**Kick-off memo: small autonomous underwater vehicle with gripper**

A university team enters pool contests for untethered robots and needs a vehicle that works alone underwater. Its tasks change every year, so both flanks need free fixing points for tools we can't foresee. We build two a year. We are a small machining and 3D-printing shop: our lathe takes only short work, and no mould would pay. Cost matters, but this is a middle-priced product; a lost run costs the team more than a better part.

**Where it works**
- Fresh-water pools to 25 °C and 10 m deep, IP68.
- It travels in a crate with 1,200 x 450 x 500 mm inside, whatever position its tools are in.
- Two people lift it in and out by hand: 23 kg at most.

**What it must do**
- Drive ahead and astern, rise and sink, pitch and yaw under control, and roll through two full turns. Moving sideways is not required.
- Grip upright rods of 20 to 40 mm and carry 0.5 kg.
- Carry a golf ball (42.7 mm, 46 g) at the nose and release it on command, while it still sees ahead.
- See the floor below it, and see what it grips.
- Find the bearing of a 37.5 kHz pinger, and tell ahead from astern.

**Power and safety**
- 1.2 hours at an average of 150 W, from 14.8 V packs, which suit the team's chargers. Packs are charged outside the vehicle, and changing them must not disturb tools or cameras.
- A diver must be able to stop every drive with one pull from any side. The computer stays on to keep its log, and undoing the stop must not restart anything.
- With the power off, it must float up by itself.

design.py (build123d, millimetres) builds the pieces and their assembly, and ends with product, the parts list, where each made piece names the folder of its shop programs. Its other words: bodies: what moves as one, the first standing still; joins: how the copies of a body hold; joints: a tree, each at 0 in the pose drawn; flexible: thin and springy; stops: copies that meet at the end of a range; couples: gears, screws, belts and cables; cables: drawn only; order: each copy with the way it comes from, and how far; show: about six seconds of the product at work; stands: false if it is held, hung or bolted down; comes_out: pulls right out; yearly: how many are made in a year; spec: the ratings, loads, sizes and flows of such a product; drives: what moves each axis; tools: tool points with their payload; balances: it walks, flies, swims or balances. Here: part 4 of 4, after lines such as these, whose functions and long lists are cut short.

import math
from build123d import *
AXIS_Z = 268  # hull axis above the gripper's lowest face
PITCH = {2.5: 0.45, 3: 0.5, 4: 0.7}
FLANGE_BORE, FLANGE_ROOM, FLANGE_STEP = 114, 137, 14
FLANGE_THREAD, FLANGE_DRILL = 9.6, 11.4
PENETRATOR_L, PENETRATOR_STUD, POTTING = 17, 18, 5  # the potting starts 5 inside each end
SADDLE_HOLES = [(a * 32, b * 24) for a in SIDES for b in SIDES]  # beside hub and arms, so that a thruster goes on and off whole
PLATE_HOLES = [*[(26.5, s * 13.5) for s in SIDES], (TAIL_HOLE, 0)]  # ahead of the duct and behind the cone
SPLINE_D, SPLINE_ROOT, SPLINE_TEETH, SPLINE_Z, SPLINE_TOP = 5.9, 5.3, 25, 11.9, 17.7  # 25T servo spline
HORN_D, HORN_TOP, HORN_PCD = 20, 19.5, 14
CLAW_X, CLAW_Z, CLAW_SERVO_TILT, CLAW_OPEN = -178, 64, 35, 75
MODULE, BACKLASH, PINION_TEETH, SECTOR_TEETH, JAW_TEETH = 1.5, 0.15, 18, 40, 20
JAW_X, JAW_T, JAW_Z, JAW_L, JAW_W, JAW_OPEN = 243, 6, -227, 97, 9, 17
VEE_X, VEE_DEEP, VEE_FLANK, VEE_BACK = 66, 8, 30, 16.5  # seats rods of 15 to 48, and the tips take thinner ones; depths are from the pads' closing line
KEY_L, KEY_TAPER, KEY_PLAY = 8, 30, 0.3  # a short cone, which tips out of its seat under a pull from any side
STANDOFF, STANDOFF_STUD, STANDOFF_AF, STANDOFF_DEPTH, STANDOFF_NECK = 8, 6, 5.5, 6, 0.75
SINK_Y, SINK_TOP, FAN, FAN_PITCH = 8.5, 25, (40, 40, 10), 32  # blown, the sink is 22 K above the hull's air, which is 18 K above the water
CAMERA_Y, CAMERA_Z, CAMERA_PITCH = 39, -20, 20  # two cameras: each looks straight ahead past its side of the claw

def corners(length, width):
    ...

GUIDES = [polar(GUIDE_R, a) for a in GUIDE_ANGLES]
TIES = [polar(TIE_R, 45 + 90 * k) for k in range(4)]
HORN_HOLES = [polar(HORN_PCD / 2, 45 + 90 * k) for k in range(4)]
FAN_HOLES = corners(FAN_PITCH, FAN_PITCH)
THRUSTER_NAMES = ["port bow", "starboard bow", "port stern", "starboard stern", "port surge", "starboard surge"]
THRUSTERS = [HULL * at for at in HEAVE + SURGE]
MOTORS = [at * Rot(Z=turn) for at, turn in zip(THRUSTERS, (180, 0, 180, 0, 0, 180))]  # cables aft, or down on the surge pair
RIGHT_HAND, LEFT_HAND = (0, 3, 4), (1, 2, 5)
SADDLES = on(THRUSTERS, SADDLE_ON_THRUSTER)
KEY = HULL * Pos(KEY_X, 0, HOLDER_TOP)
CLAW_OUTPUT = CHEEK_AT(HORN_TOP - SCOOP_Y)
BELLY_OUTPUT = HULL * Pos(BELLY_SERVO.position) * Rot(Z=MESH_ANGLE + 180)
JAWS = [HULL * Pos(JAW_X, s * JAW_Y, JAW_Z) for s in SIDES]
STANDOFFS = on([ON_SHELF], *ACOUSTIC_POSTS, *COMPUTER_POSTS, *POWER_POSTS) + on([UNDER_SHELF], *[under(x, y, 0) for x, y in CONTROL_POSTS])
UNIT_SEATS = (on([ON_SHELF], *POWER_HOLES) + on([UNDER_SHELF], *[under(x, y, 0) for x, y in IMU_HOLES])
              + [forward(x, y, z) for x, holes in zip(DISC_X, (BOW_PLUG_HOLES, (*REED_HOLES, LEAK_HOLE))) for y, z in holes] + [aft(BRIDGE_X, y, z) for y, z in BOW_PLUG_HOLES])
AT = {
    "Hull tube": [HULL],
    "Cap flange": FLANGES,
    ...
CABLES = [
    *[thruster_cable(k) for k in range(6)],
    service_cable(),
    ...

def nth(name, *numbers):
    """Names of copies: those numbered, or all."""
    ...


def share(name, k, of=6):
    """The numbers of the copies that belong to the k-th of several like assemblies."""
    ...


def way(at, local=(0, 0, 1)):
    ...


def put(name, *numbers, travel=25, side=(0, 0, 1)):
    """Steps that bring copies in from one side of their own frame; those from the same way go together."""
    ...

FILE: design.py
def first(name, number=1):
    return [{"put": nth(name, number)}]


def stretched(name, *numbers):
    return [{"put": nth(name, *numbers), "in_place": "opened"}]


def group(name, direction, travel, *steps):
    return [{"group": name, "steps": [step for some in steps for step in some]}, {"put": ["@" + name], "from": list(direction), "travel": travel}]


def thread(d, start, depth, male=False, pitch=None):
    return {"male": male, "d": d, "pitch": pitch or PITCH[d], "from": list(start), "to": [start[0], start[1], start[2] + depth]}


BELOW = (0, 0, -1)
PROPELLER = {k: (name, hand.index(k) + 1) for name, hand in (("Propeller right", RIGHT_HAND), ("Propeller left", LEFT_HAND)) for k in hand}


def thruster_steps(k):
    n, name, mine = k + 1, THRUSTER_NAMES[k], lambda piece: share(piece, k)
    saddle = ("Heave saddle", n) if k < 4 else ("Surge plate", n - 4)
    saddle_screws = enumerate(SADDLE_HOLES, 4 * k + 1) if k < 4 else enumerate(PLATE_HOLES, 3 * k + 5)
    rotor = group(f"{name} rotor", way(MOTORS[k]), 55, first("Rotor can", n), put("Rotor shaft", n, travel=10, side=BELOW), put("Rotor magnet", n, side=BELOW),
                  put(*PROPELLER[k], travel=30), put("Propeller screw with thread lock", *mine("Propeller screw with thread lock")))
    motor = group(f"{name} motor", way(MOTORS[k], BELOW), 45, first("Thruster base", n), put("Thruster bush", *mine("Thruster bush")), put("Thruster stator", n), rotor,
                  put("Shaft collar", n, side=BELOW), put("Collar screw with thread lock", n), put("Thruster nose cone", n, side=BELOW), put("Cone screw", *mine("Cone screw")))
    return (group(f"{name} thruster", way(THRUSTERS[k], (-1, 0, 0)), 40, first("Thruster duct", n), put("Duct insert", *mine("Duct insert")), put(*saddle, side=BELOW),
                  put("Duct screw", *mine("Duct screw")), motor, put("Arm screw", *mine("Arm screw"), travel=10))
            + [{"put": nth("Saddle screw", screw), "path": [way(SADDLES[k], (0, 0, 18)), way(SADDLES[k], (math.copysign(40, x), 0, 0))]} for screw, (x, _) in saddle_screws])


def rotor_copies(k):
    return [*[f"{name}-{k + 1}" for name in ("Rotor can", "Rotor magnet", "Rotor shaft", "Shaft collar", "Collar screw with thread lock")], *nth(*PROPELLER[k]), *nth("Propeller screw with thread lock", *share("Propeller screw with thread lock", k))]


REAR, FRONT = range(1, 13), range(13, 20)
UNIT_SCREWS = {"Rear shelf-1": range(1, 13), "Front shelf-1": (13, 14), "Camera disc-1": (15, 16), "Tray disc-1": (17, 18, 19), "Plug bridge-1": (20, 21)}
POSTS = {"Rear shelf-1": range(9, 13), "Front shelf-1": (*range(1, 9), *range(13, 17))}
INSERTS = {host: [*screws, *[len(UNIT_SEATS) + n for n in POSTS.get(host, ())]] for host, screws in UNIT_SCREWS.items()}
INSERTS["Rear shelf-1"] += range(len(UNIT_SEATS + STANDOFFS) + 1, len(AT["Tray insert"]) + 1)  # those of the packs' stops
with_inserts = lambda host: [{"put": [host]}, *put("Tray insert", *INSERTS[host], travel=8)]
rear_plate = group("rear plate", (1, 0, 0), 30, first("Rear plate"), put("Penetrator O-ring", *REAR), put("Cable penetrator", *range(1, 8)), put("Power switch"), put("Vent plug"),
                   put("Depth sensor"), put("Relief valve"), put("Blank plug"), put("Penetrator nut", *REAR))
window = group("window", (-1, 0, 0), 30, first("Window"), put("Penetrator O-ring", *FRONT), put("Cable penetrator", *range(8, 15)), put("Penetrator nut", *FRONT))
heat_plate = group("heat plate", (-1, 0, 0), 30, first("Heat plate"), put("Speed controller"), put("ESC clamp"), put("ESC screw"))
rear_shelf = group("rear shelf", (-1, 0, 0), 10, with_inserts("Rear shelf-1"), put("Standoff", *POSTS["Rear shelf-1"]), put("Power board"), put("Board screw", *POSTS["Rear shelf-1"]),
                   put("Main fuse"), put("Feed fuse"), put("Contactor"), put("Distribution block"), put("Pack connector"), put("Unit screw", *UNIT_SCREWS["Rear shelf-1"]),
                   put("Pack stop"), put("Pack stop screw", travel=30), put("Pack pad", travel=35), put("Battery pack", travel=35), [{"put": nth("Pack strap"), "in_place": "wound"}])
middle_disc = group("middle disc", (-1, 0, 0), 260, with_inserts("Tray disc-1"), put("Reed contact"), put("Leak probe"), put("Unit screw", *UNIT_SCREWS["Tray disc-1"]))
front_shelf = group("front shelf", (-1, 0, 0), 10, with_inserts("Front shelf-1"), put("Standoff", *POSTS["Front shelf-1"]), put("Acoustic board"), put("Computer"), put("Control board"),
                    put("Board screw", *POSTS["Front shelf-1"]), put("Fan"), put("Fan screw"), put("Attitude unit"), put("Unit screw", *UNIT_SCREWS["Front shelf-1"]))
front_disc = group("front disc", (-1, 0, 0), 30, with_inserts("Camera disc-1"), put("Front camera", travel=30), put("Camera screw"), put("Bow connector"), put("Unit screw", *UNIT_SCREWS["Camera disc-1"]))
bridge = group("plug bridge", (1, 0, 0), 25, with_inserts("Plug bridge-1"), put("Bow plug"), put("Unit screw", *UNIT_SCREWS["Plug bridge-1"]))
tray = group("tray", (1, 0, 0), 620, first("Cap flange", 2), put("Flange dowel", 2, travel=8), stretched("Hull O-ring", 3, 4), put("Face O-ring", 2, side=BELOW), rear_plate, put("Rear plate screw"), heat_plate,
             put("Tie rod", travel=40), rear_shelf, put("Rear tie tube", travel=530, side=BELOW), middle_disc, front_shelf, put("Front tie tube", travel=250, side=BELOW), front_disc, put("Tie nut"))
bow_cap = group("bow cap", (-1, 0, 0), 110, first("Cap flange", 1), put("Flange dowel", 1, travel=8), stretched("Hull O-ring", 1, 2), put("Face O-ring", 1, side=BELOW), window, put("Window ring", travel=30), put("Window screw"),
                bridge, put("Bridge screw"), put("Guide stud with thread lock", travel=30), put("Guide pin", travel=30))
scoop = group("scoop", (-1, 0, 0), 60, first("Scoop cheek", 1), [{"put": [name], "from": [0, 1, 0], "travel": 10} for name in ("Scoop floor-1", "Scoop front-1", "Scoop cheek-2")])
nose = group("nose claw", (-1, 0, 0), 40, first("Nose frame"), put("Nose insert", travel=8), put("Mast insert"), put("Claw back"), put("Claw screw"),
             [{"put": ["Servo case-1", "Servo output-1"], "from": way(AT["Servo case"][0], (0, -1, 0)), "travel": 30}], put("Servo screw with thread lock", 1, 2, 3, 4), put("Servo horn"),
             scoop, put("Spline screw with locking patch", 1), put("Horn screw with locking patch"), put("Pivot screw with locking patch", 1))
jaws = [step for n, name in ((1, "Drive jaw"), (2, "Idler jaw"))
        for step in group(name.lower(), (0, 0, 1), 15, first(name), put("Jaw bush", n), put("Jaw pad", *share("Jaw pad", n - 1, 2), travel=6, side=BELOW))]
gripper = group("gripper", BELOW, 30, first("Gripper foot"), [{"put": ["Servo case-2", "Servo output-2"], "from": list(BELOW), "travel": 25}], put("Servo screw with thread lock", 7, 8),
                [{"put": nth("Servo screw with thread lock", 5, 6), "path": [[0, 0, -12], [30, 0, 0]]}], jaws, put("Jaw washer"),
                put("Pivot screw with locking patch", 2, 3), put("Pinion"), put("Pinion washer"), put("Spline screw with locking patch", 2), put("Servo guard", travel=35, side=BELOW), put("Guard screw", travel=40),
                put("Gear cover"), put("Cover screw"))
LEG_NAMES = ("Leg", "Forked leg")
legs = [step for n in (1, 2) for step in group(f"leg {n}", BELOW, 30, first(LEG_NAMES[n - 1]), put("Leg insert", 2 * n - 1, 2 * n))]
CLAMP_NAMES = ("Port hydrophone clamp", "Starboard hydrophone clamp")
booms = [step for n in (1, 2) for step in put("Boom saddle", n) + group(f"boom {n}", way(AT["Boom"][n - 1]), 20, first(CLAMP_NAMES[n - 1]), put("Boom", n, side=(1, 0, 0)), put("Boom end screw", n))]
hydrophones = [step for n in range(1, 5) for step in group(f"hydrophone {n}", (-1, 0, 0), 110, first("Hydrophone body", n), put("Hydrophone head", n, side=BELOW))]
pod = group("camera pod", BELOW, 30, first("Pod lid"), stretched("Pod O-ring"), put("Down camera", side=BELOW), [{"put": nth("Cable potting"), "in_place": "poured"}],
            group("pod shell", BELOW, 35, first("Camera pod"), put("Pod dome", side=BELOW)), put("Pod screw"), put("Camera bracket"), put("Lid screw"))
key = group("stop key", (0, 0, 1), 40, first("Stop key"), put("Key magnet", side=BELOW))
ORDER = [
    *first("Hull tube"), *[step for k in range(6) for step in thruster_steps(k)], *bow_cap, *tray, *put("Flange screw"), *put("Handle", side=(0, 1, 0)), *put("Handle screw", travel=70),
    *put("Key pole"), *put("Stop holder"), *put("Holder screw", travel=35), *key, *put("Bow weight", travel=10), *put("Keel weight"), *put("Weight screw"), *put("Float block"), *put("Float washer"), *put("Float screw", travel=35), *booms, *put("Boom screw", travel=40), *hydrophones,
    *put("Clamp screw"), *pod, *put("Bracket screw", travel=35), *legs, *put("Leg screw"), *gripper, *put("Foot screw"),
    *nose, *put("Lug screw"), *put("Lug nut", travel=6), *put("Flank tie", travel=10), *put("Keel tie", travel=10), *put("Eye screw", travel=12), *put("Service plug"),
    {"put": [copy for name in ("Boom tie", "Leg tie", "Yoke tie", "Hank tie", "Stern tie") for copy in nth(name)], "in_place": "tied"},
]

STUD = [thread(10, (0, 0, 0), -PENETRATOR_STUD, True, 1)]
SERVO = "underwater servo, standard size, sealed case, coreless motor, steel gears 300:1, potentiometer, 7.4 V, 3.1 A, 3.4 N m"
HYDROPHONE = "hydrophone 15 x 92 with a shank of 13, piezo ceramic potted in polyurethane, 10 to 60 kHz, with cable"
BLIND_MATE = "blind-mate drawer connector, 20 pins, keyed, 5 A a pin, floats 1.5 each way in its flanges"
RATIO = SECTOR_TEETH / PINION_TEETH
SERVO_RATED, SERVO_PEAK, SERVO_SPEED = 1.1, 3.4, 420
place = lambda at: list(at.position)
spin = lambda turns, *which: {f"{THRUSTER_NAMES[k]} thruster": 360 * turns * (1 if k in RIGHT_HAND else -1) for k in which}  # both hands push the same way

product = {
    "name": "Autonomous underwater vehicle (AUV robot) with six thrusters and gripper",
    "yearly": 2,
    "pieces": {
        "Hull tube": {"folder": "hull_tube", "material": "acetal (POM)", "finish": "#eef0ea plastic"},
        "Cap flange": {"folder": "cap_flange", "material": "aluminium 6061-T6", "finish": "dark grey anodised", "threads": [thread(4, (x, y, FLANGE_STEP), -FLANGE_THREAD) for x, y in TIES + GUIDES]},
        "Hull O-ring": {"bought": "ORING 142.5x3.55", "material": "rubber NBR", "finish": "black rubber"},
        "Face O-ring": {"bought": "ORING 120x2.5", "material": "rubber NBR", "finish": "black rubber"},
        "Flange screw": {"bought": "ISO4762 M4x20", "material": "stainless steel 316", "finish": "stainless steel"},
        "Flange dowel": {"bought": "ISO2338 4x8", "material": "stainless steel 316", "finish": "stainless steel"},
        "Rear plate": {"folder": "rear_plate", "material": "aluminium 6061-T6", "finish": "grey anodised"},
        "Rear plate screw": {"bought": "ISO4762 M4x12", "material": "stainless steel 316", "finish": "stainless steel"},
        "Window": {"folder": "window", "material": "acrylic", "finish": "clear"},
        "Window ring": {"folder": "window_ring", "material": "aluminium 5052-H32", "finish": "black anodised"},
        "Window screw": {"bought": "ISO7380 M4x20", "material": "stainless steel 316", "finish": "stainless steel"},
        "Cable penetrator": {"bought": "potted cable penetrator gland M10 x 1, aluminium, 100 m", "material": "aluminium 6061-T6", "finish": "aluminium", "grams": 11, "threads": STUD},
        "Power switch": {"bought": "sealed rotary switch M10 x 1, 26 V 5 A", "material": "aluminium 6061-T6", "finish": "black anodised", "grams": 16, "threads": STUD},
        "Vent plug": {"bought": "vent and vacuum test plug M10 x 1", "material": "aluminium 6061-T6", "finish": "aluminium", "grams": 12, "threads": STUD},
        "Depth sensor": {"bought": "pressure sensor 30 bar, I2C, 3.3 V, bulkhead M10 x 1", "material": "aluminium 6061-T6", "finish": "aluminium", "grams": 12, "threads": STUD},
        "Relief valve": {"bought": "pressure relief valve M10 x 1, opens outward at 0.3 bar", "material": "aluminium 6061-T6", "finish": "aluminium", "grams": 14, "threads": STUD},
        "Blank plug": {"bought": "blank penetrator plug M10 x 1", "material": "aluminium 6061-T6", "finish": "aluminium", "grams": 13, "threads": STUD},
        "Penetrator O-ring": {"bought": "ORING 11.5x1.5", "material": "rubber NBR", "finish": "black rubber"},
        "Penetrator nut": {"bought": "ISO4035 M10x1", "material": "stainless steel 316", "finish": "stainless steel"},
        "Handle": {"folder": "handle", "material": "acetal (POM)", "finish": "#eef0ea plastic"},
        "Handle screw": {"bought": "ISO4762 M4x30", "material": "stainless steel 316", "finish": "stainless steel"},
        "Bow weight": {"folder": "bow_weight", "material": "mild steel S235", "finish": "black paint"},
        "Keel weight": {"folder": "keel_weight", "material": "mild steel S235", "finish": "black paint"},
        "Weight screw": {"bought": "ISO4762 M4x14", "material": "stainless steel 316", "finish": "stainless steel"},
        "Float block": {"folder": "float_block", "material": "foam", "finish": "black foam"},
        "Float washer": {"bought": "large washer M4, 4.3 x 12 x 1", "material": "stainless steel 316", "finish": "stainless steel", "grams": 0.77},
        "Float screw": {"bought": "ISO4762 M4x20", "material": "stainless steel 316", "finish": "stainless steel"},
        "Stop holder": {"folder": "stop_holder", "material": "PETG", "finish": "#eef0ea plastic"},
        "Holder screw": {"bought": "ISO4762 M4x16", "material": "stainless steel 316", "finish": "stainless steel"},
        "Stop key": {"folder": "stop_key", "material": "ABS", "finish": "#eef0ea plastic"},
        "Key pole": {"folder": "key_pole", "material": "stainless steel 430", "finish": "stainless steel"},
        "Key magnet": {"bought": "MAGNET 12x10"},
        "Thruster duct": {"folder": "thruster_duct", "material": "ASA", "finish": "black plastic"},
        "Heave saddle": {"folder": "heave_saddle", "material": "acetal (POM)", "finish": "#eef0ea plastic"},
        "Surge plate": {"folder": "surge_plate", "material": "aluminium 6061-T6", "finish": "black anodised"},
        "Duct insert": {"bought": "INSERT M3x4"},
        "Duct screw": {"bought": "ISO10642 M3x12", "material": "stainless steel 316", "finish": "stainless steel"},
        "Saddle screw": {"bought": "ISO4762 M4x12", "material": "stainless steel 316", "finish": "stainless steel"},
        "Thruster base": {"folder": "thruster_base", "material": "ASA", "finish": "black plastic"},
        "Thruster bush": {"bought": "flanged plain bush 4 x 5.5 x 6, flange 9.5, plastic", "material": "filled PPS with solid lubricant", "finish": "dark grey plastic", "grams": 0.15},
        "Thruster stator": {"bought": "brushless outrunner motor stator 2513, 9 teeth, 350 KV, epoxy potted with its cable, sensorless, 14.8 V 14 A", "material": "copper on silicon steel", "finish": "dark green paint", "grams": 36},
        "Rotor can": {"folder": "rotor_can", "material": "stainless steel 430", "finish": "stainless steel"},
        "Rotor magnet": {"bought": "neodymium ring magnet N35H, 28.9 x 26 x 15, 12 poles, epoxy coated", "material": "neodymium", "finish": "black paint", "grams": 14},
        "Rotor shaft": {"folder": "rotor_shaft", "material": "stainless steel 316", "finish": "stainless steel"},
        "Shaft collar": {"folder": "shaft_collar", "material": "stainless steel 316", "finish": "stainless steel"},
        "Collar screw with thread lock": {"bought": "ISO4026 M3x3", "material": "stainless steel 316", "finish": "stainless steel"},
        "Propeller right": {"folder": "propeller_right", "material": "resin", "finish": "black plastic"},
        "Propeller left": {"folder": "propeller_left", "material": "resin", "finish": "black plastic"},
        "Propeller screw with thread lock": {"bought": "ISO7380 M3x6", "material": "stainless steel 316", "finish": "stainless steel"},
        "Thruster nose cone": {"folder": "thruster_nose_cone", "material": "ASA", "finish": "black plastic"},
        "Cone screw": {"bought": "TAPPING 2.9x13", "material": "stainless steel 316", "finish": "stainless steel"},
        "Arm screw": {"bought": "TAPPING 2.2x6.5", "material": "stainless steel 316", "finish": "stainless steel"},
        "Nose frame": {"folder": "nose_frame", "material": "PETG", "finish": "#e4ecf6 plastic"},
        "Lug screw": {"bought": "ISO7380 M3x16", "material": "stainless steel 316", "finish": "stainless steel"},
        "Lug nut": {"bought": "ISO10511 M3", "material": "stainless steel 316", "finish": "stainless steel"},
        "Nose insert": {"bought": "INSERT M4x6"},
        "Mast insert": {"bought": "INSERT M3x4"},
        "Claw back": {"folder": "claw_back", "material": "PC", "finish": "clear"},
        "Claw screw": {"bought": "ISO10642 M3x8", "material": "stainless steel 316", "finish": "stainless steel"},
        "Horn screw with locking patch": {"bought": "ISO7380 M3x6", "material": "stainless steel 316", "finish": "stainless steel"},
        "Servo case": {"bought": SERVO, "material": "aluminium 6061-T6", "finish": "black anodised", "grams": 74},
        "Servo output": {"bought": SERVO, "material": "stainless steel 316", "finish": "stainless steel", "grams": 4, "threads": [thread(3, (0, 0, SPLINE_TOP), -8)]},
        "Servo horn": {"bought": SERVO, "material": "aluminium 6061-T6", "finish": "aluminium", "grams": 3, "threads": [thread(3, (x, y, HORN_TOP), -4) for x, y in HORN_HOLES]},
        "Servo screw with thread lock": {"bought": "ISO7380 M4x8", "material": "stainless steel 316", "finish": "stainless steel"},
        "Spline screw with locking patch": {"bought": "ISO7380 M3x8", "material": "stainless steel 316", "finish": "stainless steel"},
        "Scoop cheek": {"folder": "scoop_cheek", "material": "acrylic", "finish": "clear"},
        "Scoop floor": {"folder": "scoop_floor", "material": "acrylic", "finish": "clear"},
        "Scoop front": {"folder": "scoop_front", "material": "acrylic", "finish": "clear"},
        "Pivot screw with locking patch": {"bought": "shoulder screw 6 x 8, M4, A4", "material": "stainless steel 316", "finish": "stainless steel", "grams": 5, "threads": [thread(4, (0, 0, 0), -6, True)]},
        "Leg": {"folder": "leg", "material": "PETG", "finish": "#2aa5f0 plastic"},
        "Forked leg": {"folder": "forked_leg", "material": "PETG", "finish": "#2aa5f0 plastic"},
        "Leg screw": {"bought": "ISO4762 M4x16", "material": "stainless steel 316", "finish": "stainless steel"},
        "Leg insert": {"bought": "INSERT M4x6"},
        "Gripper foot": {"folder": "gripper_foot", "material": "aluminium 6061-T6", "finish": "#8fc4ee anodised"},
        "Foot screw": {"bought": "ISO4762 M4x12", "material": "stainless steel 316", "finish": "stainless steel"},
        "Drive jaw": {"folder": "drive_jaw", "material": "aluminium 6061-T6", "finish": "black anodised"},
        "Idler jaw": {"folder": "idler_jaw", "material": "aluminium 6061-T6", "finish": "black anodised"},
        "Jaw pad": {"folder": "jaw_pad", "material": "rubber NBR", "finish": "black rubber"},
        "Jaw bush": {"bought": "flanged plain bush 6 x 8 x 6, flange 12, plastic", "material": "filled PPS with solid lubricant", "finish": "dark grey plastic", "grams": 0.28},
        "Jaw washer": {"bought": "ptfe washer M6, 6.2 x 12 x 0.8", "material": "PTFE", "finish": "white plastic", "grams": 0.15},
        "Pinion": {"folder": "pinion", "material": "stainless steel 316", "finish": "stainless steel"},
        "Pinion washer": {"bought": "large washer M3, 3.2 x 9 x 0.8", "material": "stainless steel 316", "finish": "stainless steel", "grams": 0.35},
        "Servo guard": {"folder": "servo_guard", "material": "PETG", "finish": "black plastic"},
        "Guard screw": {"bought": "ISO4762 M3x12", "material": "stainless steel 316", "finish": "stainless steel"},
        "Gear cover": {"folder": "gear_cover", "material": "PETG", "finish": "black plastic"},
        "Cover screw": {"bought": "ISO4762 M3x12", "material": "stainless steel 316", "finish": "stainless steel"},
        "Boom": {"folder": "boom", "material": "aluminium 6061-T6", "finish": "black anodised"},
        "Boom saddle": {"folder": "boom_saddle", "material": "PETG", "finish": "#eef0ea plastic"},
        "Boom screw": {"bought": "ISO4762 M4x35", "material": "stainless steel 316", "finish": "stainless steel"},
        "Port hydrophone clamp": {"folder": "port_hydrophone_clamp", "material": "PETG", "finish": "#8fc4ee plastic"},
        "Starboard hydrophone clamp": {"folder": "starboard_hydrophone_clamp", "material": "PETG", "finish": "#8fc4ee plastic"},
        "Boom end screw": {"bought": "ISO4762 M4x12", "material": "stainless steel 316", "finish": "stainless steel"},
        "Clamp screw": {"bought": "TAPPING 2.9x13", "material": "stainless steel 316", "finish": "stainless steel"},
        "Hydrophone body": {"bought": HYDROPHONE, "material": "polyurethane", "finish": "black plastic", "grams": 26},
        "Hydrophone head": {"bought": HYDROPHONE, "material": "polyurethane", "finish": "#cfe6a8 plastic", "grams": 8},
        "Camera bracket": {"folder": "camera_bracket", "material": "PETG", "finish": "#2aa5f0 plastic"},
        "Bracket screw": {"bought": "ISO4762 M4x16", "material": "stainless steel 316", "finish": "stainless steel"},
        "Pod lid": {"folder": "pod_lid", "material": "aluminium 6061-T6", "finish": "#2a6fa8 anodised"},
        "Lid screw": {"bought": "ISO4762 M3x10", "material": "stainless steel 316", "finish": "stainless steel"},
        "Pod O-ring": {"bought": "ORING 20x2", "material": "rubber NBR", "finish": "black rubber"},
        "Cable potting": {"bought": "marine potting resin, poured round the cable", "material": "polyurethane", "finish": "black plastic", "grams": 0.4},
        "Camera pod": {"folder": "camera_pod", "material": "acrylic", "finish": "clear"},
        "Pod dome": {"bought": "optical camera dome 24 x 2, hemisphere with a skirt of 3, acrylic", "material": "acrylic", "finish": "clear", "grams": 2.3},
        "Pod screw": {"bought": "ISO7380 M3x8", "material": "stainless steel 316", "finish": "stainless steel"},
        "Down camera": {"bought": "USB camera module 23 mm, M12 fisheye lens of 170 degrees, 5 V 1 W", "material": "ABS", "finish": "black plastic", "grams": 9},
        "Heat plate": {"folder": "heat_plate", "material": "aluminium 5052-H32", "finish": "aluminium"},
        "Speed controller": {"bought": "brushless speed controller 30 A, 4S, reversing, sensorless, with heat spreader", "material": "aluminium 6061-T6", "finish": "#b9a6d6 plastic", "grams": 9},
        "ESC clamp": {"folder": "esc_clamp", "material": "PETG", "finish": "black plastic"},
        "ESC screw": {"bought": "ISO4762 M3x12", "material": "stainless steel 316", "finish": "stainless steel"},
        "Tie rod": {"bought": "ROD M4x550", "material": "aluminium 6061-T6", "finish": "aluminium"},
        "Rear tie tube": {"folder": "rear_tie_tube", "material": "aluminium 6061-T6", "finish": "aluminium"},
        "Front tie tube": {"folder": "front_tie_tube", "material": "aluminium 6061-T6", "finish": "aluminium"},
        "Tie nut": {"bought": "ISO10511 M4", "material": "stainless steel 316", "finish": "stainless steel"},
        "Tray disc": {"folder": "tray_disc", "material": "acetal (POM)", "finish": "black plastic"},
        "Camera disc": {"folder": "camera_disc", "material": "acetal (POM)", "finish": "black plastic"},
        "Front shelf": {"folder": "front_shelf", "material": "acetal (POM)", "finish": "black plastic"},
        "Rear shelf": {"folder": "rear_shelf", "material": "acetal (POM)", "finish": "black plastic"},
        "Standoff": {"bought": "male-female hexagon standoff M3 x 8 + 6, 5.5 across flats, brass", "material": "brass", "finish": "brass", "grams": 1.78, "threads": [thread(3, (0, 0, -STANDOFF_NECK), STANDOFF_NECK - STANDOFF_STUD, True), thread(3, (0, 0, STANDOFF), -STANDOFF_DEPTH)]},
        "Board screw": {"bought": "ISO7380 M3x6", "material": "stainless steel 316", "finish": "stainless steel"},
        "Acoustic board": {"folder": "acoustic_board", "material": "FR4", "finish": "green"},
        "Power board": {"folder": "power_board", "material": "FR4", "finish": "green"},
        "Control board": {"folder": "control_board", "material": "FR4", "finish": "green"},
        "Computer": {"bought": "single-board vision computer with heat sink, 5 V 10 W", "material": "aluminium 6061-T6", "finish": "black anodised", "grams": 165,
                     "threads": [thread(3, (x, SINK_Y + y, SINK_TOP), -8) for x, y in FAN_HOLES]},
        "Fan": {"bought": "fan 40 x 40 x 10, 5 V 0.5 W", "material": "PBT-GF30", "finish": "black plastic", "grams": 14},
        "Fan screw": {"bought": "ISO7380 M3x16", "material": "stainless steel 316", "finish": "stainless steel"},
        "Attitude unit": {"bought": "nine-axis attitude sensor, serial, 5 V", "material": "aluminium 6061-T6", "finish": "red anodised", "grams": 22},
        "Main fuse": {"bought": "MIDI fuse 80 A 32 V (ISO 8820-5) in its covered holder, M5 studs", "material": "PA6-GF30", "finish": "black plastic", "grams": 50},
        "Feed fuse": {"bought": "MINI blade fuse 5 A 32 V in its holder", "material": "PA6-GF30", "finish": "black plastic", "grams": 9},
        "Contactor": {"bought": "power relay 100 A, coil 12 V 2 W", "material": "PA6-GF30", "finish": "black plastic", "grams": 60},
        "Distribution block": {"bought": "fuse block with minus bar, 100 A, 8 ways, MINI blade fuses: six of 15 A, one of 7.5 A", "material": "PA6-GF30", "finish": "red plastic", "grams": 110},
        "Pack connector": {"bought": "XT60 battery plug in its flanged socket, keyed, 60 A", "material": "PA6-GF30", "finish": "yellow plastic", "grams": 14},
        "Bow connector": {"bought": BLIND_MATE, "material": "PA6-GF30", "finish": "black plastic", "grams": 8},
        "Bow plug": {"bought": BLIND_MATE, "material": "PA6-GF30", "finish": "black plastic", "grams": 7},
        "Plug bridge": {"folder": "plug_bridge", "material": "PETG", "finish": "black plastic"},
        "Bridge screw": {"bought": "ISO4762 M4x20", "material": "stainless steel 316", "finish": "stainless steel"},
        "Guide pin": {"folder": "guide_pin", "material": "aluminium 6061-T6", "finish": "aluminium"},
        "Guide stud with thread lock": {"bought": "ISO4026 M4x16", "material": "stainless steel 316", "finish": "stainless steel"},
        "Tray insert": {"bought": "INSERT M3x4"},
        "Unit screw": {"bought": "ISO7380 M3x8", "material": "stainless steel 316", "finish": "stainless steel"},
        "Pack pad": {"folder": "pack_pad", "material": "foam", "finish": "black foam"},
        "Battery pack": {"bought": "lithium polymer battery 4S 14.8 V 8 Ah with thermistor on its own protection board, and balance plug", "material": "lithium polymer", "finish": "#27408b plastic", "grams": 670},
        "Pack strap": {"bought": "hook-and-loop strap 16 x 400", "material": "webbing", "finish": "red fabric", "grams": 4, "flexible": True},
        "Pack stop": {"folder": "pack_stop", "material": "PETG", "finish": "black plastic"},
        "Pack stop screw": {"bought": "ISO7380 M3x8", "material": "stainless steel 316", "finish": "stainless steel"},
        "Front camera": {"bought": "USB-C box camera 29 x 29 with lens, 5 V 1.5 W", "material": "aluminium 6061-T6", "finish": "black anodised", "grams": 55, "threads": [thread(3, (x, y, 0), 7) for x, y in corners(CAMERA_PITCH, CAMERA_PITCH)]},
        "Camera screw": {"bought": "ISO4762 M3x10", "material": "stainless steel 316", "finish": "stainless steel"},
        "Reed contact": {"bought": "reed switch in flanged case, 15 AT, 0.5 A", "material": "ABS", "finish": "white plastic", "grams": 3},
        "Leak probe": {"bought": "leak sensor probe with screw hole", "material": "FR4", "finish": "#2a6fa8 plastic", "grams": 1},
        "Flank tie": {"bought": "cable tie 3.6 x 150, screw eye M4, nylon, 180 N, drawn up to 11", "material": "pa66", "finish": "natural white nylon", "grams": 0.6},
        "Keel tie": {"bought": "cable tie 3.6 x 150, screw eye M4, nylon, 180 N, drawn up to 17.2", "material": "pa66", "finish": "natural white nylon", "grams": 0.7},
        "Eye screw": {"bought": "ISO7380 M4x10", "material": "stainless steel 316", "finish": "stainless steel"},
        "Boom tie": {"bought": "cable tie 2.5 x 100, nylon, 80 N, drawn up round a boom and two leads", "material": "pa66", "finish": "black plastic", "grams": 0.3},
        "Leg tie": {"bought": "cable tie 2.5 x 100, nylon, 80 N, drawn up round the leg's edge and one lead", "material": "pa66", "finish": "natural white nylon", "grams": 0.2},
        "Yoke tie": {"bought": "cable tie 2.5 x 160, nylon, 80 N, drawn up round the yoke's arm and six leads", "material": "pa66", "finish": "natural white nylon", "grams": 0.4},
        "Hank tie": {"bought": "white nylon cable tie, releasable, 4.8 wide, drawn up to 17.2", "material": "pa66", "finish": "natural white nylon", "grams": 0.8},
        "Stern tie": {"bought": "white nylon cable tie, releasable, 4.8 wide, drawn up to 23.4", "material": "pa66", "finish": "natural white nylon", "grams": 1},
        "Service plug": {"bought": "wet-mate inline connector, 8 pins, with its blanking cap, for the network", "material": "rubber CR", "finish": "black rubber", "grams": 22},
    },
    "bodies": {
        "hull": ["Hull tube-1"],
        **{f"{name} rotor": rotor_copies(k) for k, name in enumerate(THRUSTER_NAMES)},
        "scoop": ["Servo output-1", "Servo horn-1", "Spline screw with locking patch-1", *nth("Scoop cheek"), "Scoop floor-1", "Scoop front-1", *nth("Horn screw with locking patch")],
        "drive jaw": ["Drive jaw-1", "Jaw bush-1", "Jaw washer-1", *nth("Jaw pad", 1, 2, 3)],
        "idler jaw": ["Idler jaw-1", "Jaw bush-2", "Jaw washer-2", *nth("Jaw pad", 4, 5, 6)],
        "pinion": ["Servo output-2", "Pinion-1", "Pinion washer-1", "Spline screw with locking patch-2"],
        "stop key": ["Stop key-1", "Key magnet-1"],
    },
    "joins": [
        *[[copy, host, "press"] for host, numbers in INSERTS.items() for copy in nth("Tray insert", *numbers)],
        *[[f"{a}-{n}", f"{b}-{k + 1}", how] for k in range(6) for a, b, how in (
            ("Duct insert", "Thruster duct", "press"), ("Thruster bush", "Thruster base", "press"), ("Thruster stator", "Thruster base", "glue"),
            ("Rotor magnet", "Rotor can", "glue"), ("Rotor shaft", "Rotor can", "press")) for n in share(a, k)],
        *[[copy, "Nose frame-1", "press"] for copy in nth("Nose insert") + nth("Mast insert")],
        *[[f"{a}-{n}", host, how] for k in range(2) for a, host, how in (
            ("Flange dowel", f"Cap flange-{k + 1}", "press"), ("Boom tie", f"Boom-{k + 1}", "tie"),
            ("Leg insert", f"{LEG_NAMES[k]}-1", "press"), ("Boom", f"{CLAMP_NAMES[k]}-1", "glue"), ("Hydrophone body", f"{CLAMP_NAMES[k]}-1", "clamp"),
            ("Jaw pad", ("Drive jaw-1", "Idler jaw-1")[k], "glue")) for n in share(a, k, 2)],
        *[[wall, cheek, "glue"] for wall in ("Scoop floor-1", "Scoop front-1") for cheek in nth("Scoop cheek")],  # gap-filling acrylic cement
        ["Jaw bush-1", "Drive jaw-1", "press"], ["Jaw bush-2", "Idler jaw-1", "press"],
        ["Key magnet-1", "Stop key-1", "glue"], ["Pod dome-1", "Camera pod-1", "glue"], ["Down camera-1", "Pod lid-1", "glue"], ["Cable potting-1", "Pod lid-1", "glue"],
        ["Leg tie-1", "Forked leg-1", "tie"], ["Yoke tie-1", "Nose frame-1", "tie"],
        *[[strap, pack, "tie"] for strap in nth("Pack strap") for pack in nth("Battery pack") + nth("Pack pad")],
    ],
    "joints": [
        *[{"name": f"{name} thruster", "type": "hinge", "on": "hull", "moves": f"{name} rotor", "at": place(at), "axis": way(at)} for name, at in zip(THRUSTER_NAMES, MOTORS)],
        {"name": "claw", "type": "hinge", "on": "hull", "moves": "scoop", "at": place(CLAW_OUTPUT), "axis": [0, 1, 0], "range": [0, CLAW_OPEN]},
        {"name": "jaws", "type": "hinge", "on": "hull", "moves": "drive jaw", "at": place(JAWS[0]), "axis": [0, 0, -1], "range": [0, JAW_OPEN]},
        {"name": "idler jaw", "type": "hinge", "on": "hull", "moves": "idler jaw", "at": place(JAWS[1]), "axis": [0, 0, 1]},
        {"name": "pinion", "type": "hinge", "on": "hull", "moves": "pinion", "at": place(BELLY_OUTPUT), "axis": [0, 0, 1]},
        {"name": "stop key", "type": "slide", "on": "hull", "moves": "stop key", "at": place(KEY), "axis": [0, 0, 1], "range": [0, KEY_L + 2], "comes_out": True},  # its magnet holds it on the pole
    ],
    "stops": [{"joint": "stop key", "at": 0, "between": ["Stop key-1", "Stop holder-1"]}],
    "couples": [
        {"follows": "idler jaw", "drive": "jaws", "ratio": 1, "between": ["Idler jaw-1", "Drive jaw-1"]},
        {"follows": "pinion", "drive": "jaws", "ratio": RATIO, "between": ["Pinion-1", "Drive jaw-1"]},
    ],
    "drives": [
        # 350 KV is 0.027 N m an ampere, 14 A at peak; a propeller then gives about 38 N. The jaws' gears pass 0.9 of the servo's torque
        *[{"joint": f"{name} thruster", "by": [f"Thruster stator-{k + 1}", f"Rotor magnet-{k + 1}"], "rated": 0.24, "peak": 0.38, "speed": 3800 * 6} for k, name in enumerate(THRUSTER_NAMES)],
        {"joint": "claw", "by": ["Servo case-1", "Servo output-1"], "rated": SERVO_RATED, "peak": SERVO_PEAK, "speed": SERVO_SPEED},
        {"joint": "jaws", "by": ["Servo case-2", "Servo output-2"], "rated": 2.2, "peak": 6.8, "speed": round(SERVO_SPEED / RATIO)},
    ],
    "tools": [
        {"on": "Drive jaw-1", "at": [JAW_X + VEE_X, 0, AXIS_Z + JAW_Z + JAW_T / 2], "payload_kg": 0.5},
        {"on": "Scoop floor-1", "at": place(AT["Scoop floor"][0]), "payload_kg": 0.05},
    ],
    "balances": True,
    "stands": False,  # it has no feet and would tip off its gripper: it floats, or hangs by its handles, on land in its cradle
    "cables": CABLES,
    "order": ORDER,
    "show": [
        {"move": spin(3, 4, 5), "seconds": 1.2, "steady": True},
        {"move": {**spin(3, 0, 1, 2, 3), "jaws": JAW_OPEN}, "seconds": 1.4},
        {"move": {**spin(0, 0, 1, 2, 3), "jaws": 8}, "seconds": 1.2},
        {"move": {**spin(6, 4, 5), "claw": CLAW_OPEN}, "seconds": 1.2},
        {"move": {**spin(2, 0, 2), **spin(-2, 1, 3), "claw": 0, "jaws": 0}, "seconds": 1.2},
    ],
    "spec": {"grams": 20000, "volts": 14.8, "watts": 150, "ip": 68, "depth_m": 10, "run_hours": 1.2},
}
